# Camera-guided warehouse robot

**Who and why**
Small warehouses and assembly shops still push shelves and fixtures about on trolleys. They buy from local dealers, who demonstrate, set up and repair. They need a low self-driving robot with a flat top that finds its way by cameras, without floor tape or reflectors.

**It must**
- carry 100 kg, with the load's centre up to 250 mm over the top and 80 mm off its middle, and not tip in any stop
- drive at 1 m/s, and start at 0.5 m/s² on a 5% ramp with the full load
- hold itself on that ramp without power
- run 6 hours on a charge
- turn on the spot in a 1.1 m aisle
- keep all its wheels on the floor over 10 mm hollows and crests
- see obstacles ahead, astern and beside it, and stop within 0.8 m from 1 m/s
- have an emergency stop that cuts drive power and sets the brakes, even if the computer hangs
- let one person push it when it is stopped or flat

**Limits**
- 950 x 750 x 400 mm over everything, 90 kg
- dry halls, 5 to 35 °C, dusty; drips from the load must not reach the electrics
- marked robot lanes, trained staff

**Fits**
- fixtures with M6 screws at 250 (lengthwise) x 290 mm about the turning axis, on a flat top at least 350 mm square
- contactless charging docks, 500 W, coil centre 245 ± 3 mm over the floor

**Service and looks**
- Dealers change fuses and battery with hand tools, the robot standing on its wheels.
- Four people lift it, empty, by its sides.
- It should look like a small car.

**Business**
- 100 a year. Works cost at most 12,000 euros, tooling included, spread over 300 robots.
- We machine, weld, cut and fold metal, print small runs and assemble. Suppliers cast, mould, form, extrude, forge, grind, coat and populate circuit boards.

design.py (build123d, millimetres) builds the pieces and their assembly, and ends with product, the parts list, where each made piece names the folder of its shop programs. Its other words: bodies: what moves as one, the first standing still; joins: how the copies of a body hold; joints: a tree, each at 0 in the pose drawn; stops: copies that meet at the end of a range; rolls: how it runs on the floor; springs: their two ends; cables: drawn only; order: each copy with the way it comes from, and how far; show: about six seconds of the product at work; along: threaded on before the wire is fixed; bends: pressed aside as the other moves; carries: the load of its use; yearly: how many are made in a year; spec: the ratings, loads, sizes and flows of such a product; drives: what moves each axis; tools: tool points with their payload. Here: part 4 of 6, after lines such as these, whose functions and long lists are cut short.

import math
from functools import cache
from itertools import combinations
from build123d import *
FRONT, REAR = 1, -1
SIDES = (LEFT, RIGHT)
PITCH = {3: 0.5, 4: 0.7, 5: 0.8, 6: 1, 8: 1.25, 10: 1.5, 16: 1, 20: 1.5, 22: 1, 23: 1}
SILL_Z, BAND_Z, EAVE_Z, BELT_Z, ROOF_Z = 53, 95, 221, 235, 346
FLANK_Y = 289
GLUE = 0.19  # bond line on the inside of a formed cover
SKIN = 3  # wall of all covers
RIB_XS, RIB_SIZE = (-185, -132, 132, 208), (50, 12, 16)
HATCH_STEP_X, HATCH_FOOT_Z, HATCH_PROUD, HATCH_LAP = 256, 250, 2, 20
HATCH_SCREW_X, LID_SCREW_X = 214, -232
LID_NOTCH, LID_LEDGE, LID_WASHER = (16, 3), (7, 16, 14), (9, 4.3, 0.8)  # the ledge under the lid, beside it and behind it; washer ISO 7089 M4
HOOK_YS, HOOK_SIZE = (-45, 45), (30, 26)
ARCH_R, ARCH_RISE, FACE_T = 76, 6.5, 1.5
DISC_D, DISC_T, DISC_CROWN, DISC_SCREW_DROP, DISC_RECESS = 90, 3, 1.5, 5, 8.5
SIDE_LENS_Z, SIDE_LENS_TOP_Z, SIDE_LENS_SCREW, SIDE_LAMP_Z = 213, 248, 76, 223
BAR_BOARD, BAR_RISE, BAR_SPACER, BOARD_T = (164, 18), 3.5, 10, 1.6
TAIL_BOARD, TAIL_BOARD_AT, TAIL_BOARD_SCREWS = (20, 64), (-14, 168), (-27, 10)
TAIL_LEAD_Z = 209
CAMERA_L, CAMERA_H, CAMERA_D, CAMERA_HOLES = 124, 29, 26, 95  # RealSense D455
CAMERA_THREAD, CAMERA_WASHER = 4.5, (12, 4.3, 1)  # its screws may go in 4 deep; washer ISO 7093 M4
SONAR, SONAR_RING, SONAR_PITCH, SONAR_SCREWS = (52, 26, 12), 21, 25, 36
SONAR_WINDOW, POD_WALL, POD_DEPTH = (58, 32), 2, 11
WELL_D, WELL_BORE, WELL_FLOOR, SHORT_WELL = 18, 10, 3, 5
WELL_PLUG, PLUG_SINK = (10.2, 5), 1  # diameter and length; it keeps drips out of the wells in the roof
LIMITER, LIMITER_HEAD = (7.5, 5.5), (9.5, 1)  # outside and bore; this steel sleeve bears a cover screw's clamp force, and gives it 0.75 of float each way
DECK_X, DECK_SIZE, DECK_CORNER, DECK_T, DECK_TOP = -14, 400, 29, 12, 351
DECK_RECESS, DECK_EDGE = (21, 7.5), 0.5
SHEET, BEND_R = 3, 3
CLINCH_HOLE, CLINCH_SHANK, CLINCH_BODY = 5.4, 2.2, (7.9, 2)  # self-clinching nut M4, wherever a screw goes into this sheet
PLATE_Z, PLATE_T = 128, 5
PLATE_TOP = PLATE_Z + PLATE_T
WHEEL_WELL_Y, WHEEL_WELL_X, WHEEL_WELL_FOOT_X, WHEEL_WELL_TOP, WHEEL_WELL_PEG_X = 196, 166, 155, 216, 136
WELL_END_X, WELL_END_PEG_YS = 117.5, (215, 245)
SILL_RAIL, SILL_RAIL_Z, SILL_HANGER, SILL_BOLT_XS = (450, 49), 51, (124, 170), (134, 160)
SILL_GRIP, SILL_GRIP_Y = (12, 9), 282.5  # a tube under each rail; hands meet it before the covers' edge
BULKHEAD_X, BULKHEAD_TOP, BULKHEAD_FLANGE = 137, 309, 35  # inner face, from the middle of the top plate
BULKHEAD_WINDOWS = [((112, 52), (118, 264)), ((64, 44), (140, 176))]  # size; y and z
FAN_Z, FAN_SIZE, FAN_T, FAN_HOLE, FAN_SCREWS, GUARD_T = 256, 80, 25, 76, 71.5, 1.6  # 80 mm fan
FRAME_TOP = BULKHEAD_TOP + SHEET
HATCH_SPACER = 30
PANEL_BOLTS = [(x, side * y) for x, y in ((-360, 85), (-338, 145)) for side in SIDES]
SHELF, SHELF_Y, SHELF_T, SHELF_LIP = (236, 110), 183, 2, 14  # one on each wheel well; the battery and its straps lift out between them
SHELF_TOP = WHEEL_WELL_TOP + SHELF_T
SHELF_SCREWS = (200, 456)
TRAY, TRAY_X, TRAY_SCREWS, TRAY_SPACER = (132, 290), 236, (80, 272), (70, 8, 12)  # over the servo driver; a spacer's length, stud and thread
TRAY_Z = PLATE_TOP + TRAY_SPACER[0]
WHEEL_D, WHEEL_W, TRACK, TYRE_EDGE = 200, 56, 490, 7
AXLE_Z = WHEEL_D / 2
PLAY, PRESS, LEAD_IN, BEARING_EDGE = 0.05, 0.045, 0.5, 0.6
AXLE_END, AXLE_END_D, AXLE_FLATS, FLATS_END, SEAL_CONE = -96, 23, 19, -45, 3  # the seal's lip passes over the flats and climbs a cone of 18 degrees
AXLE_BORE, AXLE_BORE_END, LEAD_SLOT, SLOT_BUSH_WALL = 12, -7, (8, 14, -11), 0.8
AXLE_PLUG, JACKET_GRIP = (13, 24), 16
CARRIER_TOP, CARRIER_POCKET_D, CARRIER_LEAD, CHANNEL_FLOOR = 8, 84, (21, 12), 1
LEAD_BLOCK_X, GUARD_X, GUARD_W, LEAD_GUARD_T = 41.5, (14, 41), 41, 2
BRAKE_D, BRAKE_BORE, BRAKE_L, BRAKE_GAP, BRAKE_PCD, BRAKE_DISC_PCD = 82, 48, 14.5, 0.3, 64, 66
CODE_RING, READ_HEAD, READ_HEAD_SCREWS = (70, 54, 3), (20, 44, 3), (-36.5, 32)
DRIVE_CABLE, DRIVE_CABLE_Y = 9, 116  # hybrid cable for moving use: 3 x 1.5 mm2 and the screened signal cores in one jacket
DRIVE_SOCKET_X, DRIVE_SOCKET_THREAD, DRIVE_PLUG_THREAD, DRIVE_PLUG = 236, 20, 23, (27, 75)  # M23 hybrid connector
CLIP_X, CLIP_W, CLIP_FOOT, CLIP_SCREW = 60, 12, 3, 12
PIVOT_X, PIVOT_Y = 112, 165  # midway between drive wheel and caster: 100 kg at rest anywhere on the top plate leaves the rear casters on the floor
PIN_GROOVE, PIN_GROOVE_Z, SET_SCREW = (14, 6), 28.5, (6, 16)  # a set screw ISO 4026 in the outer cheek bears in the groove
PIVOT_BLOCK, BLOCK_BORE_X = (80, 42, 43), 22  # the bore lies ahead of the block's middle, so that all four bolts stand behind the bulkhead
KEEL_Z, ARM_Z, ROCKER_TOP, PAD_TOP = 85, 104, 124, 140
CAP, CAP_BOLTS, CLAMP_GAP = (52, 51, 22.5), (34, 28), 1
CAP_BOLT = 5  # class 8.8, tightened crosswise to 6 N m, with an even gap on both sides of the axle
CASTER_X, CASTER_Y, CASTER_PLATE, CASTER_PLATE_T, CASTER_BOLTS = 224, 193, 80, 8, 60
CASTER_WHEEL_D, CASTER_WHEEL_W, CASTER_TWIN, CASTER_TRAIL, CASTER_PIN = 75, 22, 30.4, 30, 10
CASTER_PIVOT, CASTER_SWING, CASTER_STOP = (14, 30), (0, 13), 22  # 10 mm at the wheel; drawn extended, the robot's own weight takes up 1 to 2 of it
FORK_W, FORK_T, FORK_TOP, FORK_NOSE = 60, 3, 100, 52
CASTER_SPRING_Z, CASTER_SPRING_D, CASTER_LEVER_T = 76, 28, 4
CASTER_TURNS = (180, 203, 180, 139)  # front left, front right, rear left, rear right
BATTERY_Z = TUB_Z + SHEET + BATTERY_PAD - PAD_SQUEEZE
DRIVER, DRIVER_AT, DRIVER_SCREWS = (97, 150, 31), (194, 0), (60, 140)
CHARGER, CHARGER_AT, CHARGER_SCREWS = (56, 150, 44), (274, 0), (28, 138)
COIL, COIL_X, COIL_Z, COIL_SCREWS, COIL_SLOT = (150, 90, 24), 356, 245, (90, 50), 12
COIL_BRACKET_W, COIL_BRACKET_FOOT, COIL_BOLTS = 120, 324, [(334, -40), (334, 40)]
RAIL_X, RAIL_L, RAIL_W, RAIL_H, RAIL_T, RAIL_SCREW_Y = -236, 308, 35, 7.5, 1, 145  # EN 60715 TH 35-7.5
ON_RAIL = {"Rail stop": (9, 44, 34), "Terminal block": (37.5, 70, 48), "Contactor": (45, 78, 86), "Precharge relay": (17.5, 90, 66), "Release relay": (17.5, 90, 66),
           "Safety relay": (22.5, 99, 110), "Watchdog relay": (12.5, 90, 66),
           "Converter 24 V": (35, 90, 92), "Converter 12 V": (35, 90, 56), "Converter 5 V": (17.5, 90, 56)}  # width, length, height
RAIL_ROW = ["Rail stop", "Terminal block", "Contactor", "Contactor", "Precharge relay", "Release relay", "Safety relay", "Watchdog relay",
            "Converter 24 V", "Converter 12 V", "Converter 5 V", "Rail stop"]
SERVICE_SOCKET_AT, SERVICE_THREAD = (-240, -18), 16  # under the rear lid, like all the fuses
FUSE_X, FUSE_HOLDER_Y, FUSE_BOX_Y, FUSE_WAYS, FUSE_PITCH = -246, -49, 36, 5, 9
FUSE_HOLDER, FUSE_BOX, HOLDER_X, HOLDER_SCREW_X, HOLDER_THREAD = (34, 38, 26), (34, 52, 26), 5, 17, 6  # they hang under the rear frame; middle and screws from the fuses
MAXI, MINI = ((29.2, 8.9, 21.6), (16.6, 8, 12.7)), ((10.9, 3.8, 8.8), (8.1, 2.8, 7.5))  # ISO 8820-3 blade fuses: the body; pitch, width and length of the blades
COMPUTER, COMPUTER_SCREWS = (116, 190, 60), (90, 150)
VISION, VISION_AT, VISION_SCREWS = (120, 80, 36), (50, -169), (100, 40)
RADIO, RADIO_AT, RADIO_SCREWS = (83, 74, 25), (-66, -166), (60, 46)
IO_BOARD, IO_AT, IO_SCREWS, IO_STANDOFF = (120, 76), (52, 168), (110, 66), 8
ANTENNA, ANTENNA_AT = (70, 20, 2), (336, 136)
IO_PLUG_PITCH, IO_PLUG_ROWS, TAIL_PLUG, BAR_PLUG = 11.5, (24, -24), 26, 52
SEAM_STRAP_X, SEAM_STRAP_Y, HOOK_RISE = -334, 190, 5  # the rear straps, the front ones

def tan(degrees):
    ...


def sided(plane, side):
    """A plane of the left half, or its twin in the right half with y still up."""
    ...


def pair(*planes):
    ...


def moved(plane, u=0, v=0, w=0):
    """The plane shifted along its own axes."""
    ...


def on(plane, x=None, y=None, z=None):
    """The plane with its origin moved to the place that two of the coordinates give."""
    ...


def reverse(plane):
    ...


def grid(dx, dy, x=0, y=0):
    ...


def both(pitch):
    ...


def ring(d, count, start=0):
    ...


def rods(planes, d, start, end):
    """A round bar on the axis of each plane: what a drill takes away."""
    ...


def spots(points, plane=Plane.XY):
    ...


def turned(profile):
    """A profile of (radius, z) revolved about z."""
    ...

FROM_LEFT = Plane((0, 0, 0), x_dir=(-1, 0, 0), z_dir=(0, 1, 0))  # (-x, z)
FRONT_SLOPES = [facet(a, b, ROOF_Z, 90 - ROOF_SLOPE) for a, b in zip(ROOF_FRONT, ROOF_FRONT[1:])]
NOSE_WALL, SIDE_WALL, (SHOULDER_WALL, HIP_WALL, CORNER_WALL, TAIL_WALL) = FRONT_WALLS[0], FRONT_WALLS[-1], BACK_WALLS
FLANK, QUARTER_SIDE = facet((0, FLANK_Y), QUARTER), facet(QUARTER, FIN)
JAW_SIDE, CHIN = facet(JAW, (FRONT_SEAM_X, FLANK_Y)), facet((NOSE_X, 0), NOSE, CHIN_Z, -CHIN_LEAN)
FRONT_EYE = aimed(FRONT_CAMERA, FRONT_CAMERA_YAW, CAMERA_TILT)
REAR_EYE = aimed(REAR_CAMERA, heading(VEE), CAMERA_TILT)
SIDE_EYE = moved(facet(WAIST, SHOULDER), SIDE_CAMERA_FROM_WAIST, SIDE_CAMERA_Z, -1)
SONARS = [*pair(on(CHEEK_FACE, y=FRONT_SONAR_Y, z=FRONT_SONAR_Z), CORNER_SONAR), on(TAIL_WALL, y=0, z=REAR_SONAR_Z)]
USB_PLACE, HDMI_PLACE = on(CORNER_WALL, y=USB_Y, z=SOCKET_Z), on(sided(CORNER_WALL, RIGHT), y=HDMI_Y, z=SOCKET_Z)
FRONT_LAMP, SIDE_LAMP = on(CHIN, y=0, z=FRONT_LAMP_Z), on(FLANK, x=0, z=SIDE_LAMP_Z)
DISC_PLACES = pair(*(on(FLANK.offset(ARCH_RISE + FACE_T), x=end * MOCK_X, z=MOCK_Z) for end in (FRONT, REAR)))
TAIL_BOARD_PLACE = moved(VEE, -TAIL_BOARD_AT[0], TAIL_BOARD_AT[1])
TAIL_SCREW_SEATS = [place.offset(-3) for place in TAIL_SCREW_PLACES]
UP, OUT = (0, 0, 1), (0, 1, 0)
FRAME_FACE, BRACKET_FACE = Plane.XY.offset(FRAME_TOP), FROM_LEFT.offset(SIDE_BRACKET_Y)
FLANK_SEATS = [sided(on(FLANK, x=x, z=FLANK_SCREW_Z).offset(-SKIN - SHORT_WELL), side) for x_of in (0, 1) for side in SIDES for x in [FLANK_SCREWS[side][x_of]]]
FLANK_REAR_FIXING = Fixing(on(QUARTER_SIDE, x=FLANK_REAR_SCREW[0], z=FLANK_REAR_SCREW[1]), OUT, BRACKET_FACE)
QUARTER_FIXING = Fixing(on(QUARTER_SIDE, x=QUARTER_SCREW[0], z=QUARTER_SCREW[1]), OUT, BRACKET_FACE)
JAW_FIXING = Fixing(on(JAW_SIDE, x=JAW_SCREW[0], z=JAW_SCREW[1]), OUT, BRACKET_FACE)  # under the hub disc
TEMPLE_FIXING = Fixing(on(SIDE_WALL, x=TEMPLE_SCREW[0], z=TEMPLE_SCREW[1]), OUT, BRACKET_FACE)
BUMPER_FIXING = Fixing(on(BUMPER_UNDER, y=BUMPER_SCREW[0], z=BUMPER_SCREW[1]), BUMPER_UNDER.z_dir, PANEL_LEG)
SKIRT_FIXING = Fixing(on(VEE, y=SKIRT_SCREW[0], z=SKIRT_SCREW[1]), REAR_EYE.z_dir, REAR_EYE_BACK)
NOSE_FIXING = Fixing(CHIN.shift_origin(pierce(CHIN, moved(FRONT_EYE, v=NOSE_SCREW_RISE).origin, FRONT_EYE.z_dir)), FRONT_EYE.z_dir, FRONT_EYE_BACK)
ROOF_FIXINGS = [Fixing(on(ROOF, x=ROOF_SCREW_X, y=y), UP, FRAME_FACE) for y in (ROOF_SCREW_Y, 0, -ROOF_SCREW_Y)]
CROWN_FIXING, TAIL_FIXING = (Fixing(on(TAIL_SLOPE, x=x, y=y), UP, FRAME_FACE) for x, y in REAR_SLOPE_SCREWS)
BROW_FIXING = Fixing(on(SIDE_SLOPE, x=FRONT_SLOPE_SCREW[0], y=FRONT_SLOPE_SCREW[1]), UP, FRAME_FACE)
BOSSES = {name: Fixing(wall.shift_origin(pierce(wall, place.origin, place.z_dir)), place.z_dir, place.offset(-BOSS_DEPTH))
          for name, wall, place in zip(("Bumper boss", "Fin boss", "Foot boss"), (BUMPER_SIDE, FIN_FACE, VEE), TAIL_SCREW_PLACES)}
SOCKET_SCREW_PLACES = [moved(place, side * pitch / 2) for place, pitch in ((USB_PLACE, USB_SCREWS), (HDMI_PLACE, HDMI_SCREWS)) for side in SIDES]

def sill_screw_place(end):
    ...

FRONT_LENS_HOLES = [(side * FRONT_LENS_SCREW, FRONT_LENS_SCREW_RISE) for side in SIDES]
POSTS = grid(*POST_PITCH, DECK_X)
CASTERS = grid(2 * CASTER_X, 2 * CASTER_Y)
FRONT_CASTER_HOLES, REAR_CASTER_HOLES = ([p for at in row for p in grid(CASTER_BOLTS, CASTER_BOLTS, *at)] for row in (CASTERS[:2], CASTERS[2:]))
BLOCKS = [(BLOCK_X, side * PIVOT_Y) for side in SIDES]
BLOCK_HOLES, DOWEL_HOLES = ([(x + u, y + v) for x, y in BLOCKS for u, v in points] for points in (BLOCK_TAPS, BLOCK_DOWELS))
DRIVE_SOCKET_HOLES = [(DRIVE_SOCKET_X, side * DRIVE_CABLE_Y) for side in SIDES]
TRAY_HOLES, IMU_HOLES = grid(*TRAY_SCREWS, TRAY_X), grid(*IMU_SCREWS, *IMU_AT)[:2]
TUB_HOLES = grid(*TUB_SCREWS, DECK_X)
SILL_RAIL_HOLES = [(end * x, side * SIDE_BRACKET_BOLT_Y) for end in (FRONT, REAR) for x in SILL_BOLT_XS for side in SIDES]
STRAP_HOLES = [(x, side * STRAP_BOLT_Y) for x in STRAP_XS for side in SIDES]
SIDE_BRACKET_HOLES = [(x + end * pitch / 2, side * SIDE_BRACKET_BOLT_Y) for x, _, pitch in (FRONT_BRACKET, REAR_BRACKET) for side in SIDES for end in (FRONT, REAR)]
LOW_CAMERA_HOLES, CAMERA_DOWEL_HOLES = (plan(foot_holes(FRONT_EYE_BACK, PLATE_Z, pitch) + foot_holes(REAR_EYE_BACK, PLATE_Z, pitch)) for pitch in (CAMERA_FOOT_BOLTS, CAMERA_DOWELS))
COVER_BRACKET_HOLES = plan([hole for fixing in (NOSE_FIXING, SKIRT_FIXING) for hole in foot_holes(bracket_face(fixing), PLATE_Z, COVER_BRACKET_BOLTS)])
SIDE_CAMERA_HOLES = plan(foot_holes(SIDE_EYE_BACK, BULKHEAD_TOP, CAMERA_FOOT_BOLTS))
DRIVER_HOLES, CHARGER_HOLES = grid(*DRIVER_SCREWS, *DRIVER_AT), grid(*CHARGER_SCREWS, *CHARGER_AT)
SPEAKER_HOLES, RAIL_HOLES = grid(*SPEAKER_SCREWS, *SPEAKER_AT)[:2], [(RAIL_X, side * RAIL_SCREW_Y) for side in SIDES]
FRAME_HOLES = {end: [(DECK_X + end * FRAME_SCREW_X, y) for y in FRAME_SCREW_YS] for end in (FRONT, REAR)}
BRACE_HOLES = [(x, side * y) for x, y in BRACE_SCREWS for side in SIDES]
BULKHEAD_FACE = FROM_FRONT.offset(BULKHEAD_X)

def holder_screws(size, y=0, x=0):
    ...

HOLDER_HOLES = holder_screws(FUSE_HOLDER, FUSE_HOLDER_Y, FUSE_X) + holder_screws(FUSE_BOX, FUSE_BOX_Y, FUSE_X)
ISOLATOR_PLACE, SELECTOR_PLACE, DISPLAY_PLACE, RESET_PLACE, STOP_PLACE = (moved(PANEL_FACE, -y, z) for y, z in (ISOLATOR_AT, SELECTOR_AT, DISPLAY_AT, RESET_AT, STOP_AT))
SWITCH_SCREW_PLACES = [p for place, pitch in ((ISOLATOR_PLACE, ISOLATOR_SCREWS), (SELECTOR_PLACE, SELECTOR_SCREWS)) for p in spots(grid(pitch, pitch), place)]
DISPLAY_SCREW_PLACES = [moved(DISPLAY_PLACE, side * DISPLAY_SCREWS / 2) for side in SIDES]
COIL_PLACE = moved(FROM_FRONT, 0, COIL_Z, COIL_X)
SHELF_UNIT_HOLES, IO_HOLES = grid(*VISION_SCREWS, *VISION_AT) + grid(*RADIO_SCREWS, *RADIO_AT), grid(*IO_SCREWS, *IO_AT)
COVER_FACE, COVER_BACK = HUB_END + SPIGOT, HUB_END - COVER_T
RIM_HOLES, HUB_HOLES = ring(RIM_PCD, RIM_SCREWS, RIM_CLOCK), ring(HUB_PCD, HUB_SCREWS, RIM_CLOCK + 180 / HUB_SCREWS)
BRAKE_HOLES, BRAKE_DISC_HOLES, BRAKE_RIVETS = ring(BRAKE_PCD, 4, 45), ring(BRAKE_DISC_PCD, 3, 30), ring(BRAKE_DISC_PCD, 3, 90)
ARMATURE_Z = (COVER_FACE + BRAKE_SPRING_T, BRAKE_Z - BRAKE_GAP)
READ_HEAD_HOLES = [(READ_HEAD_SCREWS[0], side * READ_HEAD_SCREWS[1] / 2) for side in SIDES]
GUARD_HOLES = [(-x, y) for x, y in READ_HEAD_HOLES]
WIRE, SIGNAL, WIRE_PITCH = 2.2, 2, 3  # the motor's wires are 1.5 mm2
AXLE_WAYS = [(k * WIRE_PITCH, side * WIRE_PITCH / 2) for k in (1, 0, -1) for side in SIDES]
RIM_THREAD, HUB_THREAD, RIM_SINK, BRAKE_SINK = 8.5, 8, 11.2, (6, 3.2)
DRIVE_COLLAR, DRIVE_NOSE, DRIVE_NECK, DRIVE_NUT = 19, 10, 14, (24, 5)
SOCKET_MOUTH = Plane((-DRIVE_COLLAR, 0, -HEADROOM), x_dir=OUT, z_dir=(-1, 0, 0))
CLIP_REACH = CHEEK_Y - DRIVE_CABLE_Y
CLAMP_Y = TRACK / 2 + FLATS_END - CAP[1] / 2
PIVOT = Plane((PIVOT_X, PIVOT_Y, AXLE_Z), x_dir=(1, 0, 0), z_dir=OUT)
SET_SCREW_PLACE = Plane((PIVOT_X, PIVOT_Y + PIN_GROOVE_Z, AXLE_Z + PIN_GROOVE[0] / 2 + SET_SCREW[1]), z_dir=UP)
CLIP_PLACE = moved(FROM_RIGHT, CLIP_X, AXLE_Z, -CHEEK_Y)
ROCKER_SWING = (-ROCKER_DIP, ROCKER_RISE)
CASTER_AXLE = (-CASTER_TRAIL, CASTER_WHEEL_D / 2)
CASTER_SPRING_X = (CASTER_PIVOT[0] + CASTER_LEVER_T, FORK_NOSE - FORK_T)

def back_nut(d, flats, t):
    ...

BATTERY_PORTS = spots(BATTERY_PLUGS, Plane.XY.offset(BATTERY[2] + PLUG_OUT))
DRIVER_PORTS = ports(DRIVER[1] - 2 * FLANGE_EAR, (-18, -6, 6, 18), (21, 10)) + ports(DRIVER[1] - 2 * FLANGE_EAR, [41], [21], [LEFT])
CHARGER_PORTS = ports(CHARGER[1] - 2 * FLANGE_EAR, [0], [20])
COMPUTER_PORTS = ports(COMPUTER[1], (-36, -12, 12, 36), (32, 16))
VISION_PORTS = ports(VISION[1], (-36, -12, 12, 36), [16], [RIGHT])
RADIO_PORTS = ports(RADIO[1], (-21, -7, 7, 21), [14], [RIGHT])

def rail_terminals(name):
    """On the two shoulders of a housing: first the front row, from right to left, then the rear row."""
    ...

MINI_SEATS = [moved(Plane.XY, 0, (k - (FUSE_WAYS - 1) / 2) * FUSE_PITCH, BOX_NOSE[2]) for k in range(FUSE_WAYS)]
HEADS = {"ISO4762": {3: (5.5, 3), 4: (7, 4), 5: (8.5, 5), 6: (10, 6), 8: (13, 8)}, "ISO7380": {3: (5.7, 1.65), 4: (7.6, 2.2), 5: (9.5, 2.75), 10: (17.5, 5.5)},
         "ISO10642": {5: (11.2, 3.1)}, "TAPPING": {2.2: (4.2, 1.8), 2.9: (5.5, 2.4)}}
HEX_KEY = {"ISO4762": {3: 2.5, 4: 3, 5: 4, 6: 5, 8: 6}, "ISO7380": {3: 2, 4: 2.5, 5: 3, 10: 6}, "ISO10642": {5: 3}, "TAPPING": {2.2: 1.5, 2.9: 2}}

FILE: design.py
@cache
def screw(name):
    """A screw by its standard name, such as ISO4762 M4x8."""
    standard, size = name.split()
    d, length = map(float, size.lstrip("M").split("x"))
    (head, high), r = HEADS[standard][d], d / 2
    top = 0 if standard == "ISO10642" else high
    shapes = {"ISO4762": [(r, 0), (head / 2, 0), (head / 2, 0.9 * high), (0.45 * head, high)],
              "ISO7380": [(r, 0), (head / 2, 0), (head / 2, 0.15 * high), (0.45 * head, 0.4 * high), (0.25 * head, high)],
              "ISO10642": [(r, -high), (head / 2, 0)],
              "TAPPING": [(r, 0), (head / 2, 0), (head / 2, 0.6 * high), (0.33 * head, high)]}
    point = [(0.2 * r, -length), (r, 0.8 * d - length)] if standard == "TAPPING" else [(0.78 * r, -length), (r, min(0.12 * d, 0.6) - length)]
    with BuildPart() as part:
        add(turned([(0, -length), *point, *shapes[standard], (0, top)]))
        with BuildSketch(Plane.XY.offset(top)):
            RegularPolygon(HEX_KEY[standard][d] / 2, 6, major_radius=False)
        extrude(amount=-0.55 * high, mode=Mode.SUBTRACT)
    return part.part


def make_clinch_nut():
    """Origin: the sheet's far face."""
    d, high = CLINCH_BODY
    return turned([(2, -CLINCH_SHANK), (CLINCH_HOLE / 2, -CLINCH_SHANK), (CLINCH_HOLE / 2, 0), (d / 2, 0), (d / 2, high), (2, high)])


def make_limiter():
    """Origin: its foot, on the bracket."""
    (outside, bore), (head, t) = LIMITER, LIMITER_HEAD
    return turned([(bore / 2, 0), (outside / 2 - 0.3, 0), (outside / 2, 0.3), (outside / 2, WELL_FLOOR), (head / 2, WELL_FLOOR), (head / 2, WELL_FLOOR + t), (bore / 2, WELL_FLOOR + t)])


def make_set_screw():
    """Origin: its top."""
    d, length = SET_SCREW
    with BuildPart() as part:
        add(turned([(0, -length), (0.4 * d, -length), (d / 2, 0.1 * d - length), (d / 2, 0), (0, 0)]))
        with BuildSketch():
            RegularPolygon(d / 4, 6, major_radius=False)
        extrude(amount=-d, mode=Mode.SUBTRACT)
    return part.part


def spacer(d, length, stud, tapped):
    """A hexagon spacer, male and female. Origin: its shoulder."""
    with BuildPart() as part:
        add(back_nut(d, 8, length))
        add(rods([Plane.XY], d, -stud, length - tapped))
    return part.part


def make_hatch_spacer():
    return spacer(4, HATCH_SPACER, 6, 10)


def make_tray_spacer():
    return spacer(5, *TRAY_SPACER)


# ======================================================================== where the copies go; in each list left and right take turns
def under_plate(points, z):
    """Seats of screws that go in from below."""
    return [Plane((x, y, z), z_dir=(0, 0, -1)) for x, y in points]


def on_top(points, z):
    return spots(points, Plane.XY.offset(z))


def behind(places, depth):
    """Seats of screws that go in from the back of what the places lie on."""
    return [reverse(place.offset(-depth)) for place in places]


def each(places, points, z=0):
    return [moved(place, x, y, z) for x, y in points for place in places]


HERE, HALF_TURNS = Location(), (Rot(0, 0, 0), Rot(0, 0, 180))
BULKHEADS = [Pos(DECK_X, 0) * turn for turn in HALF_TURNS]
UPPER_WINDOWS, LOWER_WINDOWS = ([Plane(at * Location(moved(BULKHEAD_FACE, side * y, z))) for at in BULKHEADS for side in SIDES] for _, (y, z) in BULKHEAD_WINDOWS)
FAN_PLACE = moved(BULKHEAD_FACE, 0, FAN_Z, DECK_X + SHEET + GUARD_T)
DRIVES = pair(moved(FROM_LEFT, 0, AXLE_Z, TRACK / 2))
PIVOT_AXES = [sided(PIVOT, side) for side in SIDES]
SLOT_BUSHES = [Plane(moved(drive, w=LEAD_SLOT[2]).origin, x_dir=drive.z_dir, z_dir=drive.x_dir * end) for end in (FRONT, REAR) for drive in DRIVES]
BUSHES = [Plane((PIVOT_X, y + end * PIVOT_BLOCK[1] / 2, AXLE_Z), z_dir=(0, end, 0)) for end in SIDES for _, y in BLOCKS]
SET_SCREWS, CLIPS = pair(SET_SCREW_PLACE), pair(CLIP_PLACE)
CAPS = on_top([(0, side * CLAMP_Y) for side in SIDES], AXLE_Z - CLAMP_GAP / 2 - CAP[2])
DRIVE_SOCKETS = on_top(DRIVE_SOCKET_HOLES, PLATE_Z)
DRIVE_PLUGS = [Plane(Location(socket) * Location(SOCKET_MOUTH)) for socket in DRIVE_SOCKETS]
WELL_ENDS = [turn * Pos(end * WELL_END_X, 0) for end in (FRONT, REAR) for turn in HALF_TURNS]
SILL_SEATS = pair(*(sill_screw_place(end).offset(-2 * SKIN) for end in (FRONT, REAR)))
SILL_GRIPS = [Plane((0, side * SILL_GRIP_Y, SILL_RAIL_Z - SILL_GRIP[0] / 2), z_dir=(1, 0, 0)) for side in SIDES]
SERVICE_PLACE = moved(FRAME_FACE, *SERVICE_SOCKET_AT)
HOLDER_PLACE, BOX_PLACE = on_top([(FUSE_X, FUSE_HOLDER_Y), (FUSE_X, FUSE_BOX_Y)], BULKHEAD_TOP)
COMPUTER_PLACE = moved(Plane.XY, TRAY_X, 0, TRAY_Z + SHELF_T)
FORKS = [Pos(*at) * Rot(0, 0, turn) for at, turn in zip(CASTERS, CASTER_TURNS)]
CASTER_WHEELS = [Plane(fork * Location(moved(Plane.XZ, *CASTER_AXLE, side * CASTER_TWIN / 2))) for side in SIDES for fork in FORKS]
CASTER_SPRING = Plane((CASTER_SPRING_X[0], 0, CASTER_SPRING_Z), z_dir=(1, 0, 0))
EYES = pair(FRONT_EYE, REAR_EYE, SIDE_EYE)
CAMERA_WASHERS = behind([hole for eye in EYES for hole in spots(both(CAMERA_HOLES), eye)], CAMERA_D + SHEET)
PODS = [place.offset(-2 * SKIN - POD_DEPTH) for place in SONARS]
LENSES = [*pair(SIDE_LAMP.offset(-SKIN)), FRONT_LAMP.offset(-SKIN)]
LENS_HOLES = each(LENSES[:2], both(2 * SIDE_LENS_SCREW)) + each(LENSES[2:], FRONT_LENS_HOLES)
LIGHT_BARS = [moved(place, 0, BAR_RISE, -SKIN - BAR_SPACER - BOARD_T) for place in LENSES]
TAIL_BOARDS = pair(TAIL_BOARD_PLACE)
SIDE_SHEETS, FACE_SHEETS = ([Plane.XZ.offset(-side * y) for side in SIDES] for y in (FLANK_Y - SKIN / 2, FLANK_Y + ARCH_RISE + FACE_T / 2))
RIBS = [Plane((x, side * (FLANK_Y - SKIN), BELT_Z), x_dir=(0, side, 0), z_dir=(side, 0, 0)) for x in RIB_XS for side in SIDES]
SEAM_STRAPS = [place.offset(-2 * SKIN - GLUE) for place in pair(on(CHIN, y=SEAM_STRAP_Y, z=BAND_Z), on(QUARTER_SIDE, x=SEAM_STRAP_X, z=BAND_Z))]
HOOKS = [on(NOSE_WALL, y=y, z=HATCH_FOOT_Z + HOOK_RISE).offset(-2 * SKIN - GLUE) for y in HOOK_YS]
HATCH_POSTS = [(HATCH_SCREW_X, 0), (LID_SCREW_X, 0)]
HATCH_FEET = [moved(FRAME_FACE, *at, lift) for at, lift in zip(HATCH_POSTS, (0, LID_WASHER[2]))]  # the washer lifts the rear spacer level with the lid's ledges
HATCH_SEAT, LID_SEAT = (foot.offset(HATCH_SPACER) for foot in HATCH_FEET)
UNDER_ROOF = ROOF_Z - SKIN - GLUE
LID_LEDGES = [Pos(0, 0, UNDER_ROOF - SKIN / 2) * Rot(turn, 0, 0) for turn in (0, 180)]
INSERTS = each(DISC_PLACES, [(0, -DISC_SCREW_DROP)], -FACE_T)
SOCKETS = [place.offset(-SKIN) for place in (USB_PLACE, HDMI_PLACE)]
ANTENNAS = behind(pair(on(FRONT_SLOPES[1], *ANTENNA_AT)), SKIN + GLUE / 2)
IO_PLACE = moved(Plane.XY, *IO_AT, WHEEL_WELL_TOP + IO_STANDOFF)
RAIL_TOP = PLATE_TOP + RAIL_H
RAIL_WIDTHS = [ON_RAIL[name][0] for name in RAIL_ROW]
RAIL_PLACES = on_top([(RAIL_X, sum(RAIL_WIDTHS[:k]) + (width - sum(RAIL_WIDTHS)) / 2) for k, width in enumerate(RAIL_WIDTHS)], RAIL_TOP)


def on_rail(name):
    return [place for place, unit in zip(RAIL_PLACES, RAIL_ROW) if unit == name]


WELLS = {"Short well": FLANK_SEATS + pair(BUMPER_FIXING.seat), "Flank well": pair(FLANK_REAR_FIXING.seat), "Quarter well": pair(QUARTER_FIXING.seat),
         "Jaw well": pair(JAW_FIXING.seat), "Temple well": pair(TEMPLE_FIXING.seat), "Skirt well": pair(SKIRT_FIXING.seat), "Nose well": pair(NOSE_FIXING.seat),
         "Roof well": [fixing.seat for fixing in ROOF_FIXINGS], "Crown well": pair(CROWN_FIXING.seat), "Tail well": pair(TAIL_FIXING.seat), "Brow well": pair(BROW_FIXING.seat)}
PLUGGED = {"Roof well": ROOF_FIXINGS[0], "Crown well": CROWN_FIXING, "Tail well": TAIL_FIXING, "Brow well": BROW_FIXING}
WELL_PLUGS = [seat.offset(fixing.reach - PLUG_SINK - WELL_PLUG[1]) for name, fixing in PLUGGED.items() for seat in WELLS[name]]
PLUG_HOSTS = [f"{name}-{k + 1}" for name in PLUGGED for k in range(len(WELLS[name]))]
FAN_HOLES = each([FAN_PLACE], grid(FAN_SCREWS, FAN_SCREWS), -GUARD_T)
NUTTED = {  # sheet: the places on its near face that have a clinch nut behind them
    **{f"Wheel well-{k + 1}": FLANK_SEATS[k::2] + on_top(grid(*SHELF_SCREWS)[k::2], WHEEL_WELL_TOP) for k in (0, 1)},
    "Bulkhead-1": on_top(FRAME_HOLES[FRONT], BULKHEAD_TOP) + FAN_HOLES,
    "Bulkhead-2": on_top(FRAME_HOLES[REAR], BULKHEAD_TOP),
    "Front frame-1": WELLS["Brow well"] + on_top(HATCH_POSTS[:1], FRAME_TOP),
    "Rear frame-1": WELLS["Crown well"] + WELLS["Tail well"] + WELLS["Roof well"] + on_top(HATCH_POSTS[1:], FRAME_TOP) + under_plate(SIDE_CAMERA_HOLES, BULKHEAD_TOP),
    "Switch panel-1": pair(BUMPER_FIXING.seat),
    **{f"{hand} brace-1": on_top(BRACE_HOLES[k::2], BULKHEAD_TOP) for k, hand in enumerate(("Left", "Right"))},
    **{f"Sill rail-{k + 1}": SILL_SEATS[k::2] for k in (0, 1)},
    **{f"{name} bracket-{k + 1}": [WELLS[f"{well} well"][k] for well in wells] for k in (0, 1)
       for name, wells in (("Front side", ("Jaw", "Temple")), ("Rear side", ("Flank", "Quarter")), ("Nose", ("Nose",)), ("Skirt", ("Skirt",)))},
}
CLINCH_NUTS = behind([place for places in NUTTED.values() for place in places], SHEET)
CLINCH_SHEETS = [sheet for sheet, places in NUTTED.items() for _ in places]
LIMITER_SEATS = [seat for seats in WELLS.values() for seat in seats] + SILL_SEATS
LIMITER_HOSTS = [f"{name}-{k + 1}" for name, seats in WELLS.items() for k in range(len(seats))] + [f"Wheel panel-{k % 2 + 1}" for k in range(len(SILL_SEATS))]


def on_limiters(seats):
    return [seat.offset(WELL_FLOOR + LIMITER_HEAD[1]) for seat in seats]


def in_wells(*names):
    return on_limiters([seat for name in names for seat in WELLS[name]])


M3X6, M3X8, M4X8, M4X10, M5X8, M5X10 = (f"ISO7380 {size}" for size in ("M3x6", "M3x8", "M4x8", "M4x10", "M5x8", "M5x10"))
SCREWS = {  # name: size, seats. All machine screws come with a locking patch, DIN 267-28
    "Deck bolt": ("ISO7380 M10x20", on_top(POSTS, DECK_TOP - DECK_RECESS[1])),
    "Frame screw": (M4X8, on_top(FRAME_HOLES[FRONT] + FRAME_HOLES[REAR] + BRACE_HOLES, FRAME_TOP)),
    "Side bracket screw": (M5X8, under_plate(SIDE_BRACKET_HOLES, PLATE_Z - SHEET)),
    "Sill rail screw": (M5X8, under_plate(SILL_RAIL_HOLES, PLATE_Z - SHEET)),
    "Cover bracket screw": (M4X8, under_plate(COVER_BRACKET_HOLES, PLATE_Z - SHEET)),
    "Low bracket screw": (M4X8, under_plate(LOW_CAMERA_HOLES, PLATE_Z - SHEET)),
    "High bracket screw": (M4X8, under_plate(SIDE_CAMERA_HOLES, BULKHEAD_TOP - SHEET)),
    "Camera screw": (M4X8, [washer.offset(CAMERA_WASHER[2]) for washer in CAMERA_WASHERS]),
    "Caster bolt": ("ISO4762 M8x14", on_top(REAR_CASTER_HOLES, PLATE_TOP)),
    "Front caster bolt": ("ISO4762 M8x20", each(on_top(CASTERS[:2], PAD_TOP), grid(CASTER_BOLTS, CASTER_BOLTS))),
    "Block bolt": ("ISO4762 M8x25", on_top(BLOCK_HOLES, PLATE_TOP)),
    "Cap bolt": (f"ISO4762 M{CAP_BOLT}x40", behind(each(CAPS, grid(*CAP_BOLTS)), 0)),
    "Rim screw": ("ISO10642 M5x12", each(DRIVES, RIM_HOLES, WHEEL_W / 2)),
    "Hub screw": ("ISO4762 M3x12", behind(each(DRIVES, HUB_HOLES, COVER_BACK), 0)),
    "Brake disc screw": ("ISO7380 M4x6", each(DRIVES, BRAKE_DISC_HOLES, ARMATURE_Z[0])),
    "Brake screw": ("ISO4762 M3x12", each(DRIVES, BRAKE_HOLES, CARRIER_TOP - BRAKE_SINK[1])),
    "Read head screw": (M3X8, each(DRIVES, READ_HEAD_HOLES, CARRIER_TOP + READ_HEAD[2])),
    "Guard screw": (M3X8, each(DRIVES, GUARD_HOLES, CARRIER_TOP + LEAD_GUARD_T)),
    "Clip screw": (M4X10, each(CLIPS, [(0, CLIP_SCREW)], CLIP_FOOT)),
    "Tub screw": (M5X10, under_plate(TUB_HOLES, PLATE_Z - SHEET)),
    "Strap screw": (M5X10, on_top(STRAP_HOLES, PLATE_TOP + SHEET)),
    "Panel bolt": (M5X8, on_top(PANEL_BOLTS, PLATE_TOP + SHEET)),
    "Coil bracket screw": (M5X8, on_top(COIL_BOLTS, PLATE_TOP + SHEET)),
    "Coil screw": (M4X8, behind(spots(grid(*COIL_SCREWS), COIL_PLACE), SHEET)),
    "Flange screw": (M4X8, on_top(DRIVER_HOLES + CHARGER_HOLES + SPEAKER_HOLES, PLATE_TOP + SHEET)),
    "Rail screw": ("ISO7380 M4x6", on_top(RAIL_HOLES, PLATE_TOP + RAIL_T)),
    "Fan screw": ("ISO4762 M4x35", [hole.offset(FAN_T + 2 * GUARD_T) for hole in FAN_HOLES]),
    "Switch screw": (M3X8, behind(SWITCH_SCREW_PLACES, SHEET)),
    "Display screw": (M3X8, DISPLAY_SCREW_PLACES),

    "Shelf screw": (M4X8, on_top(grid(*SHELF_SCREWS), SHELF_TOP)),
    "Unit screw": (M4X8, under_plate(SHELF_UNIT_HOLES, WHEEL_WELL_TOP)),
    "Tray screw": (M5X8, on_top(TRAY_HOLES, TRAY_Z + SHELF_T)),
    "Computer screw": (M4X8, under_plate(grid(*COMPUTER_SCREWS, TRAY_X), TRAY_Z)),
    "Sensor screw": (M4X10, under_plate(IMU_HOLES, PLATE_Z)),
    "Holder screw": (M3X8, on_top(HOLDER_HOLES, FRAME_TOP)),
    "Board screw": (M3X6, on_top(IO_HOLES, IO_PLACE.origin.Z + BOARD_T)),
    "Lens screw": ("ISO7380 M3x10", [hole.offset(2) for hole in LENS_HOLES]),
    "Light bar screw": (M3X6, behind(LENS_HOLES, SKIN + BAR_SPACER + BOARD_T)),
    "Tail lens screw": ("TAPPING 2.9x19", pair(*TAIL_SCREW_SEATS)),
    "Tail board screw": ("TAPPING 2.2x9.5", each(TAIL_BOARDS, [(0, v) for v in TAIL_BOARD_SCREWS], BOARD_T)),
    "Sonar screw": (M3X8, behind([hole for pod in PODS for hole in spots(both(SONAR_SCREWS), pod)], 0)),
    "Socket screw": (M3X8, SOCKET_SCREW_PLACES),
    "Side cover screw": (M4X10, in_wells("Short well")[:4] + in_wells("Flank well")),
    "Sill screw": (M4X10, on_limiters(SILL_SEATS)),
    "Front cover screw": (M4X10, in_wells("Jaw well", "Nose well")),
    "Rear cover screw": (M4X10, in_wells("Short well")[4:] + in_wells("Quarter well", "Skirt well")),
    "Rear upper screw": (M4X10, in_wells("Crown well", "Tail well")),
    "Top cover screw": (M4X10, in_wells("Roof well", "Brow well", "Temple well")),
    "Hatch screw": (M4X8, [seat.offset(SKIN) for seat in (HATCH_SEAT, LID_SEAT)]),
    "Disc screw": (M4X8, each(DISC_PLACES, [(0, -DISC_SCREW_DROP)], 1.2)),
}
SCREW_FINISHES = {"Hatch screw": "brass", **dict.fromkeys(("Rim screw", "Socket screw", "Side cover screw", "Rear cover screw", "Front cover screw"), "zinc steel")}


def at(places, piece):
    return [(place if isinstance(place, Location) else Location(place)) * piece for place in places]


def screws(name):
    size, seats = SCREWS[name]
    return at(seats, screw(size))


def out_from(places, w):
    return [place.offset(w) for place in places]


# ======================================================================== lists for the product
def made(material, finish, *names):
    return {name: {"folder": name.lower().replace(" ", "_"), "material": material, "finish": finish} for name in names}


def bought(what, finish, material, grams, threads=(), **more):
    return {"bought": what, "finish": finish, "material": material, "grams": grams, **({"threads": list(threads)} if threads else {}), **more}


def thread(d, start, end, points=((0, 0),), male=False):
    return [{"male": male, "d": d, "pitch": PITCH[d], "from": [x, y, start], "to": [x, y, end]} for x, y in sorted(set(points))]


def copies(name, last, first=1, step=1):
    return [f"{name}-{k}" for k in range(first, last + 1, step)]


def xyz(point):
    return [round(c, 3) for c in point]


def put(names, way, travel=60):
    return {"put": [names] if isinstance(names, str) else names, "from": xyz(way), "travel": travel}


def along(name, places, numbers=None, travel=30, sign=1):
    """Steps that bring copies in along the z of their places; those that come the same way share a step."""
    ways = {}
    for k in numbers or range(1, len(places) + 1):
        ways.setdefault(tuple(xyz(places[k - 1].z_dir * sign)), []).append(f"{name}-{k}")
    return [put(names, way, travel) for way, names in ways.items()]


def drive_in(name, numbers=None):
    size, seats = SCREWS[name]
    return along(name, seats, numbers, float(size.split("x")[1]) + 4)


def bench(name, first, *steps):
    return {"group": name, "steps": [{"put": first if isinstance(first, list) else [first]}, *steps]}


def clinch(sheet):
    return along("Clinch nut", CLINCH_NUTS, [k for k, name in enumerate(CLINCH_SHEETS, 1) if name == sheet], 6)


def nutted(sheets, way, travel):
    """Sheet pieces get their nuts under the press, and then go in."""
    return [step for sheet in sheets for step in (bench(sheet.lower(), sheet, *clinch(sheet)), put(f"@{sheet.lower()}", way, travel))]


DOWN, AHEAD, ASTERN = (0, 0, -1), (1, 0, 0), (-1, 0, 0)
HANDS = {1: "Left", 2: "Right"}
CORNERS = {1: "front left", 2: "front right", 3: "rear left", 4: "rear right"}
CASTER_PARTS = ("Caster plate", "Caster fork", "Caster arm", "Caster spring", "Caster wheel")
BRACES = ["Left brace-1", "Right brace-1"]


def halves(name, k):
    """The numbers of a screw's copies on one side."""
    return range(k, len(SCREWS[name][1]) + 1, 2)


def wheel_body(k):
    parts = ("Tyre", "Rim", "Hub", "Hub cover", "Rotor", "Code ring", "Brake spring", "Lip seal", "Inboard bearing outer ring", "Outboard bearing outer ring")
    return [f"{name}-{k}" for name in parts] + [f"{name}-{n}" for name in ("Rim screw", "Hub screw", "Brake disc screw") for n in halves(name, k)]


def rocker_body(k):
    parts = ("Pivot pin", "Pin screw", "Cable clip", "Clip screw", "Caster plate", "Axle", "Axle cap", "Axle plug", "Key", "Stator carrier", "Lead bush", "Lead guard", "Stator", "Brake", "Read head", "Shim", "Brake shim",
             "Inboard bearing inner ring", "Outboard bearing inner ring")
    fasteners = ("Front caster bolt", "Cap bolt", "Brake screw", "Read head screw", "Guard screw")
    return [f"{HANDS[k]} rocker-1", *copies("Slot bush", 4, k, 2)] + [f"{name}-{k}" for name in parts] + [f"{name}-{n}" for name in fasteners for n in halves(name, k)]


def drive_joints(k):
    hand, drive = HANDS[k].lower(), DRIVES[k - 1]
    return [{"name": f"{hand} rocker", "type": "hinge", "on": "frame", "moves": f"{hand} rocker", "at": xyz(PIVOT_AXES[k - 1].origin), "axis": (0, -1, 0), "range": ROCKER_SWING,
             "holds_by": "load"},  # the floor sets it
            {"name": f"{hand} wheel", "type": "hinge", "on": f"{hand} rocker", "moves": f"{hand} wheel", "at": xyz(drive.origin), "axis": OUT},
            {"name": f"{hand} brake", "type": "slide", "on": f"{hand} wheel", "moves": f"{hand} armature", "at": xyz(drive.origin), "axis": xyz(drive.z_dir), "range": (0, BRAKE_GAP)}]


def drive_stops(k):
    hand = HANDS[k].lower()
    return [*({"joint": f"{hand} rocker", "at": end, "between": [f"{HANDS[k]} rocker-1", "Chassis plate-1"]} for end in ROCKER_SWING),
            *({"joint": f"{hand} brake", "at": end, "between": [f"Brake disc-{k}", f"{other}-{k}"]} for end, other in ((0, "Brake spring"), (BRAKE_GAP, "Brake")))]


def drive_joins(k):
    pairs = [("Key", "Axle", "press"), ("Stator carrier", "Axle", "press"), ("Stator", "Stator carrier", "glue"), ("Rotor", "Hub", "glue"), ("Code ring", "Hub", "glue"), ("Tyre", "Rim", "glue"),
             ("Lip seal", "Hub cover", "press"), ("Inboard bearing outer ring", "Hub cover", "press"), ("Outboard bearing outer ring", "Hub", "press"),
             ("Axle plug", "Axle", "press"), ("Lead bush", "Stator carrier", "glue"),
             ("Inboard bearing inner ring", "Axle", "press"), ("Outboard bearing inner ring", "Axle", "press")]  # these two stand still and are only a push fit, h6
    in_block = copies("Dowel", 2 * k, 2 * k - 1) + copies("Pivot bush", 4, k, 2)
    return [*([f"{a}-{k}", f"{b}-{k}", how] for a, b, how in pairs), *([name, f"Axle-{k}", "glue"] for name in copies("Slot bush", 4, k, 2)),
            *([name, f"Pivot block-{k}", "press"] for name in in_block)]


def rocker_steps(k):
    name = f"{HANDS[k].lower()} rocker"
    return [bench(f"block {k}", f"Pivot block-{k}", *along("Pivot bush", BUSHES, (k, k + 2)), put(copies("Dowel", 2 * k, 2 * k - 1), UP)),
            bench(name, f"{HANDS[k]} rocker-1", put(f"@block {k}", UP), put(f"Pivot pin-{k}", DRIVES[k - 1].z_dir, 80), put(f"Pin screw-{k}", UP, 25),
                  *along("Cable clip", CLIPS, (k,)), *drive_in("Clip screw", (k,))),
            put(f"@{name}", DOWN, 100)]


def drive_steps(k):
    out, name = DRIVES[k - 1].z_dir, HANDS[k].lower()
    inboard, outboard = ([f"{bearing} bearing {ring} ring-{k}" for ring in ("inner", "outer")] for bearing in ("Inboard", "Outboard"))
    return [bench(f"{name} stator", f"Stator carrier-{k}", put(f"Brake-{k}", -out), *drive_in("Brake screw", halves("Brake screw", k)), put(f"Stator-{k}", out),
                  put(f"Lead bush-{k}", out), put(f"Read head-{k}", out), *drive_in("Read head screw", halves("Read head screw", k)),
                  put(f"Lead guard-{k}", out), *drive_in("Guard screw", halves("Guard screw", k))),
            bench(f"{name} hub cover", f"Hub cover-{k}", put(inboard, out), put(f"Lip seal-{k}", -out),
                  put([f"Brake spring-{k}", f"Brake disc-{k}"], out), *drive_in("Brake disc screw", halves("Brake disc screw", k))),
            bench(f"{name} hub", f"Hub-{k}", put(outboard, -out), put(f"Code ring-{k}", -out), put(f"Rotor-{k}", -out)),
            bench(f"{name} rim", f"Rim-{k}", put(f"Tyre-{k}", -out, 80)),
            bench(f"{name} drive", f"Axle-{k}", put(f"Key-{k}", UP), *along("Slot bush", SLOT_BUSHES, (k, k + 2)), put(f"@{name} stator", out), put(f"Brake shim-{k}", -out, 100), put(f"@{name} hub cover", -out, 100),
                  put(f"Axle plug-{k}", -out), put(f"Shim-{k}", out), put(f"@{name} hub", out, 80), *drive_in("Hub screw", halves("Hub screw", k)), put(f"@{name} rim", out, 80), *drive_in("Rim screw", halves("Rim screw", k))),
            put(f"@{name} drive", DOWN, 200), put(f"Axle cap-{k}", DOWN)]


def camera_steps(k, bracket):
    """Camera k goes onto its bracket on the bench, and the two go in from below."""
    sheet, holes = f"{bracket} camera bracket-{(k - 1) % 2 + 1}", (2 * k - 1, 2 * k)
    return [bench(f"camera {k}", sheet, put([f"Depth camera-{k}", f"Camera glass-{k}"], EYES[k - 1].z_dir),
                  *along("Camera washer", CAMERA_WASHERS, holes, 10), *drive_in("Camera screw", holes)),
            put(f"@camera {k}", DOWN, 100)]


def sonar_steps(k):
    out = PODS[k - 1].z_dir
    return [bench(f"sonar {k}", f"Sonar pod-{k}", put([f"Sonar-{k}", *copies("Sonar ring", 2 * k, 2 * k - 1)], out), *drive_in("Sonar screw", (2 * k - 1, 2 * k)))]


def bond_limiters(*hosts):
    return along("Limiter", LIMITER_SEATS, [k for k, host in enumerate(LIMITER_HOSTS, 1) if host in hosts], 50)


def bond_wells(name, numbers=None):
    numbers = numbers or range(1, len(WELLS[name]) + 1)
    return along(name, WELLS[name], numbers, 40, -1) + bond_limiters(*(f"{name}-{k}" for k in numbers))


def light_bar_steps(k, lens, way):
    out, holes = LENSES[k - 1].z_dir, (k, k + 2) if k < 3 else (5, 6)
    return [put(lens, way), *along("Light bar spacer", LENS_HOLES, holes, sign=-1), *drive_in("Lens screw", holes), put(f"Light bar board-{k}", -out, 20), *drive_in("Light bar screw", holes)]


def side_cover_joins(k):
    front, rear, upper = (f"{HANDS[k]} {name} side cover-1" for name in ("front", "rear", "upper"))
    front_arch, rear_arch, nose_arch, tail_arch = (f"{HANDS[k]} {name} arch-1" for name in ("front", "rear", "nose", "tail"))
    bonds = [(front, f"Wheel panel-{k}"), (rear, f"Wheel panel-{k}"), (f"{HANDS[k]} ledge tip-1", "Top cover-1"), (f"Lid ledge-{k}", "Top cover-1"),
             *((f"Ledge rib-{k + 2 * n}", cover) for n, x in enumerate(RIB_XS) for cover in (front if x > 0 else rear, upper)),
             (f"Short well-{k}", front), (f"Short well-{k + 2}", rear), (f"Flank well-{k}", rear), (front_arch, front), (rear_arch, rear),
             (f"Front arch face-{k}", front_arch), (f"Rear arch face-{k}", rear_arch), (f"Nose arch face-{k}", nose_arch), (f"Tail arch face-{k}", tail_arch),
             (nose_arch, "Front cover-1"), (nose_arch, "Front skirt-1"), (tail_arch, "Rear cover-1"), (tail_arch, "Rear skirt-1"),
             (f"Jaw well-{k}", "Front cover-1"), (f"Nose well-{k}", "Front cover-1"), (f"Sonar pod-{k}", "Front cover-1"), (f"Seam strap-{k}", "Front cover-1"), (f"Seam strap-{k}", "Front skirt-1"),
             (f"Short well-{k + 4}", "Rear cover-1"), (f"Quarter well-{k}", "Rear cover-1"), (f"Skirt well-{k}", "Rear skirt-1"),
             (f"Seam strap-{k + 2}", "Rear cover-1"), (f"Seam strap-{k + 2}", "Rear skirt-1"), (f"Board backing-{k}", "Rear cover-1"), *((f"{name}-{k}", "Rear cover-1") for name in BOSSES),
             (f"Crown well-{k}", "Rear upper cover-1"), (f"Tail well-{k}", "Rear upper cover-1"), (f"Sonar pod-{k + 2}", "Rear upper cover-1"),
             (f"Brow well-{k}", "Top cover-1"), (f"Temple well-{k}", "Top cover-1"), (f"Antenna-{k}", "Top cover-1"), (f"Hatch hook-{k}", "Hatch-1"),
             (f"Insert-{k}", front_arch), (f"Insert-{k + 2}", rear_arch)]
    return [[a, b, "glue"] for a, b in bonds]


def side_cover_steps(k):
    hand, out = HANDS[k], DRIVES[k - 1].z_dir
    return [bench(f"{hand.lower()} side", f"Wheel panel-{k}", *bond_limiters(f"Wheel panel-{k}"),
                  put([f"{hand} front side cover-1", f"{hand} rear side cover-1"], out), put(copies("Ledge rib", len(RIBS), k, 2), -out),
                  put(f"{hand} upper side cover-1", UP, 100), *bond_wells("Short well", (k, k + 2)), *bond_wells("Flank well", (k,)),
                  put([f"{hand} front arch-1", f"{hand} rear arch-1"], out), put(copies("Insert", 4, k, 2), out), put([f"Front arch face-{k}", f"Rear arch face-{k}"], out),
                  *light_bar_steps(k, f"Side lens-{k}", out)),
            put(f"@{hand.lower()} side", out, 150)]


def end_arch_steps(end):
    return [step for k, hand in HANDS.items() for step in (put(f"{hand} {end} arch-1", DRIVES[k - 1].z_dir), put(f"{end.title()} arch face-{k}", DRIVES[k - 1].z_dir))]


def caster_joints(k):
    fork, name = Plane(FORKS[k - 1]), CORNERS[k]
    pivot, across = xyz(fork.from_local_coords((CASTER_PIVOT[0], 0, CASTER_PIVOT[1]))), xyz(fork.y_dir)
    return [{"name": f"{name} swivel", "type": "hinge", "on": f"{HANDS[k].lower()} rocker" if k in HANDS else "frame", "moves": f"{name} fork", "at": [*CASTERS[k - 1], FORK_TOP], "axis": UP},
            {"name": f"{name} suspension", "type": "hinge", "on": f"{name} fork", "moves": f"{name} arm", "at": pivot, "axis": across, "range": CASTER_SWING},
            *({"name": f"{name} roller {n + 1}", "type": "hinge", "on": f"{name} arm", "moves": f"{name} roller {n + 1}", "at": xyz(CASTER_WHEELS[k - 1 + 4 * n].origin), "axis": across} for n in (0, 1))]


def caster_spring(k):
    ends = [xyz(Plane(FORKS[k - 1]).from_local_coords((x, 0, CASTER_SPRING_Z))) for x in CASTER_SPRING_X]
    return {"copy": f"Caster spring-{k}", "from": [f"{CORNERS[k]} arm", ends[0]], "to": [f"{CORNERS[k]} fork", ends[1]]}


def swivels(heading):
    return {f"{name} swivel": heading - turn for name, turn in zip(CORNERS.values(), CASTER_TURNS)}


def bump(*casters):
    return {f"{name} suspension": CASTER_SWING[k in casters] for k, name in CORNERS.items()}


def rocked(angle):
    return {f"{hand.lower()} rocker": angle for hand in HANDS.values()}


def control(name, kind, place, span, part):
    return {"name": name, "type": kind, "on": "frame", "moves": name, "at": xyz(place.origin), "axis": xyz(-place.z_dir), "range": span, "holds_by": part}


STEEL, BLACK, WHITE = "mild steel S235", "#232227 plastic", "white plastic"
WHITE_WELLS = ("Short well", "Flank well", "Quarter well", "Jaw well", "Nose well")
MOTOR = "frameless outer-rotor hub servo motor 48 V 250 W, 12 N m, 30 N m peak, with Hall sensors"
BRAKE = "permanent-magnet holding brake 24 V 11 W, 12 N m, released by current, its armature on a flat spring"
ENCODER = "magnetic ring encoder 5 V, 4096 pulses a turn"
CASTER = "spring-loaded twin-wheel swivel castor 75 mm, 100 kg, 10 mm travel from 50 to 550 N"  # each carries 90 to 150 N empty and 220 to 350 N loaded, so it is always on its spring
CAMERA = "RealSense D455 stereo depth camera, USB 3, 5 V 3.5 W"
ULTRASONIC = "ultrasonic distance sensor with two heads, 5 V 0.1 W"
ISOLATOR = "rotary main switch 60 V DC 40 A, two poles, with detent"
SELECTOR = "rotary selector switch 24 V 10 A, six poles, two positions with detent and a third with spring return"
STOP = "emergency stop switch 22 mm, latching, twist release, three break contacts 24 V 3 A"
MAIN_FUSE = "panel fuse holder with MAXI blade fuse 40 A 58 V"
SMALL_FUSES = "five-way panel fuse box with return bar and MINI blade fuses 5 A 58 V"
DISPLAY, FAN = "battery display 48 V 0.3 W", "fan 80 x 25, 5 V 1 W"


# ======================================================================== wiring
def laid(d, colour, corners, body="frame", held=0):
    """A cable along straight runs with round corners. Its first `held` corners move with the body."""
    through = [(body, corners[0], corners[1] - corners[0])]
    for n, (a, b, c) in enumerate(zip(corners, corners[1:], corners[2:]), 2):
        before, after, carrier = (b - a).normalized(), (c - b).normalized(), body if n <= held else "frame"
        reach = BEND * d * tan(before.get_angle(after) / 2)
        through += [(carrier, b - before * reach, before), (carrier, b + after * reach, after)] if reach > 0.1 else []
    through.append((body if held == len(corners) else "frame", corners[-1], corners[-1] - corners[-2]))
    return {"d": d, "finish": f"{colour} rubber", "through": [[carrier, xyz(point), xyz(heading.normalized())] for carrier, point, heading in through]}


def lead(d, colour, start, end, way):
    """A cable between two terminals; each is a plane that faces out of its plug, or the first corners of the run.

    `way` lists the straight runs between them: z260 goes to that height, a bare z goes level with the end.
    """
    head, tail = ([t.origin, t.offset(BEND * d + 2).origin] if isinstance(t, Plane) else t for t in (start, end))
    corners = list(head)
    for word in way.split():
        point, k = list(corners[-1]), "xyz".index(word[0])
        point[k] = float(word[1:]) if word[1:] else list(tail[-1])[k]
        corners.append(Vector(point))
    corners += tail[::-1]
    return laid(d, colour, corners[:1] + [b for a, b in zip(corners, corners[1:]) if (b - a).length > 0.01])


def shifted(terminals, *origin):
    return [Plane(terminal.origin + Vector(*origin), z_dir=terminal.z_dir) for terminal in terminals]


def rail_ports(name, number=0):
    return shifted(rail_terminals(name), *on_rail(name)[number].origin)


def back(place, depth, u=0, v=0):
    return reverse(moved(place, u, v, -depth))


def hub_lead(k, d, colour, *inside):
    """From inside a hub through the axle's slot and bore to the seal, where the drive cable's jacket begins."""
    u, v, _ = inside[-1]
    corners = [DRIVES[k - 1].from_local_coords(corner) for corner in (*inside, (u, v, JACKET_Z))]
    return laid(d, colour, corners, f"{HANDS[k].lower()} rocker", len(corners))


def drive_cable(k):
    """Out of the axle and forward along the rocker, level with the pivot, into its plug. From the clip on it is free: it crosses the pivot's axis, so it bends by 5 degrees and keeps its length."""
    body, start, clip = f"{HANDS[k].lower()} rocker", DRIVES[k - 1].offset(JACKET_Z).origin, CLIPS[k - 1].offset(CLIP_REACH).origin
    cable = laid(DRIVE_CABLE, "orange", [start, Vector(start.X, clip.Y, clip.Z), DRIVE_PLUGS[k - 1].offset(DRIVE_PLUG[1]).origin], body, 2)
    cable["through"].insert(-1, [body, xyz(clip), AHEAD])
    return cable


def from_stator(layer, side):
    """Along the carrier's channel in two layers, and down through its hole."""
    (z, drop, slot), (u, v) = CHANNEL_LAYERS[layer], AXLE_WAYS[2 * layer + side]
    return [(LEAD_BLOCK_X, v, z), (drop, v, z), (drop, v, slot), (u, v, slot)]


def tail_light_lead(board, u):
    rise = TAIL_LEAD_Z - TAIL_BOARD_AT[1]
    return [board.from_local_coords(corner) for corner in ((u, TAIL_PLUG, BOARD_T + 1), (u, rise, BOARD_T + 1), (u, rise, -14))]


BEND, SLOT_Z, JACKET_Z = 3.5, LEAD_SLOT[2], AXLE_END + LEAD_IN + JACKET_GRIP  # bend radius in diameters
CHANNEL_LAYERS = [(3.5, 21.3, -12), (6.3, 18.5, -9.2)]  # height in the channel, place in the carrier's hole, height in the axle's slot
(BRAKE_U, BRAKE_V), (CODE_U, CODE_V) = AXLE_WAYS[4:]
HUB_LEADS = [(WIRE, "yellow", *from_stator(0, 0)), (WIRE, "green", *from_stator(0, 1)), (WIRE, "blue", *from_stator(1, 0)), (SIGNAL, "white", *from_stator(1, 1)),
             (SIGNAL, "black", (-BRAKE_BORE / 2, BRAKE_V, SLOT_Z), (BRAKE_U, BRAKE_V, SLOT_Z)),
             (SIGNAL, "grey", (-25, CODE_V, 9.5), (-17.5, CODE_V, 9.5), (-17.5, CODE_V, SLOT_Z), (CODE_U, CODE_V, SLOT_Z))]  # three phases, Hall sensors, brake, encoder
LEFT_DRIVE, RIGHT_DRIVE = (spots([(u, side * v) for v in (-3, 3) for u in (4.5, 0, -4.5)], socket.offset(DRIVE_NECK)) for side, socket in zip(SIDES, DRIVE_SOCKETS))
BATTERY_MINUS, BATTERY_PLUS, BATTERY_CAN, BATTERY_CHARGE = shifted(BATTERY_PORTS, DECK_X, 0, BATTERY_Z)
ON_DRIVER, ON_CHARGER = shifted(DRIVER_PORTS, *DRIVER_AT, PLATE_TOP), shifted(CHARGER_PORTS, *CHARGER_AT, PLATE_TOP)
ON_COMPUTER = shifted(COMPUTER_PORTS, *COMPUTER_PLACE.origin)
ON_VISION, ON_RADIO = (shifted(ends, *place, SHELF_TOP) for ends, place in ((VISION_PORTS, VISION_AT), (RADIO_PORTS, RADIO_AT)))
FUSE = [back(HOLDER_PLACE, FUSE_HOLDER[2], 0, v) for v, _ in both(MAXI[1][0])]
FUSE_FEEDS = [back(BOX_PLACE, FUSE_BOX[2], *at) for at in holder_screws(FUSE_BOX)]
FUSED = [back(BOX_PLACE, FUSE_BOX[2], -HOLDER_X, seat.origin.Y) for seat in MINI_SEATS]
BLOCK_WAYS, RELAY, K1, K2 = rail_ports("Terminal block"), rail_ports("Safety relay"), rail_ports("Contactor"), rail_ports("Contactor", 1)
V24, V12, V5 = (rail_ports(f"Converter {volts} V") for volts in (24, 12, 5))
PRECHARGE, RELEASE, WATCHDOG = rail_ports("Precharge relay"), rail_ports("Release relay"), rail_ports("Watchdog relay")
ON_SELECTOR, ON_STOP = [back(SELECTOR_PLACE, 48, *at) for at in ring(24, 8)], [back(STOP_PLACE, 46, *at) for at in ring(12, 4)]
IO_PLUG_NAMES = ["Sonar 3", "Tail 1", "Sonar 5", "Selector", "Light 1", "CAN 1", "CAN 2", "Sonar 1", "Light 3", "Supply", "Relay", "Sonar 4", "Tail 2", "USB", "IMU", "Light 2", "Sonar 2", "Fan", "Run"]
IO_PLUGS = dict(zip(IO_PLUG_NAMES, [((k - 4) * IO_PLUG_PITCH, y) for y in IO_PLUG_ROWS for k in range(9)] + [(4 * IO_PLUG_PITCH, 4)]))
ON_IO = {name: moved(IO_PLACE, x, y, BOARD_T) for name, (x, y) in IO_PLUGS.items()}
CAMERA_PLUGS, SONAR_PLUGS = behind(EYES, CAMERA_D + 10), behind(PODS, 2)

CABLES = [
    # 48 V, single cores of 6 mm2
    lead(5, "red", BATTERY_PLUS, FUSE[1], "z244 y-104 x y"),
    lead(5, "black", BATTERY_MINUS, BLOCK_WAYS[0], "y z276 x"),
    lead(5, "red", FUSE[0], back(ISOLATOR_PLACE, 62, 0, 10), "z x-296 y"),
    lead(5, "red", back(ISOLATOR_PLACE, 62, 0, -10), BLOCK_WAYS[7], "x-324 y x"),
    lead(5, "red", BLOCK_WAYS[4], K1[4], "z x-164 y x"),
    lead(5, "red", K1[7], K2[9], "z232 y"),
    lead(5, "red", K2[3], ON_DRIVER[11], "z260 y-132 x132 z196 y x z"),
    lead(5, "black", BLOCK_WAYS[1], ON_DRIVER[15], "x136 y-88 z y-124 x"),
    lead(5, "red", BLOCK_WAYS[9], FUSE_FEEDS[1], "z232 x-304 y x"),
    lead(5, "black", BLOCK_WAYS[5], FUSE_FEEDS[0], "z260 x-308 y x"),
    # precharge, across the second contactor
    lead(3, "red", K2[8], PRECHARGE[2], "x-300 y x"),
    lead(3, "red", PRECHARGE[0], K2[4], "z x-228 y12 x y"),
    # charging
    lead(7, "orange", back(COIL_PLACE, 14), ON_CHARGER[0], "x300 y x352 z x"),
    lead(6.5, "orange", ON_CHARGER[1], BATTERY_CHARGE, "y-124 x164 z244 x y"),
    lead(4, "orange", back(SERVICE_PLACE, 18), FUSED[0], "z x-280 y x"),
    # hub drives: one cable to each, whose jacket ends in the axle
    *(drive_cable(k) for k in HANDS),
    *(hub_lead(k, *each_lead) for k in HANDS for each_lead in HUB_LEADS),
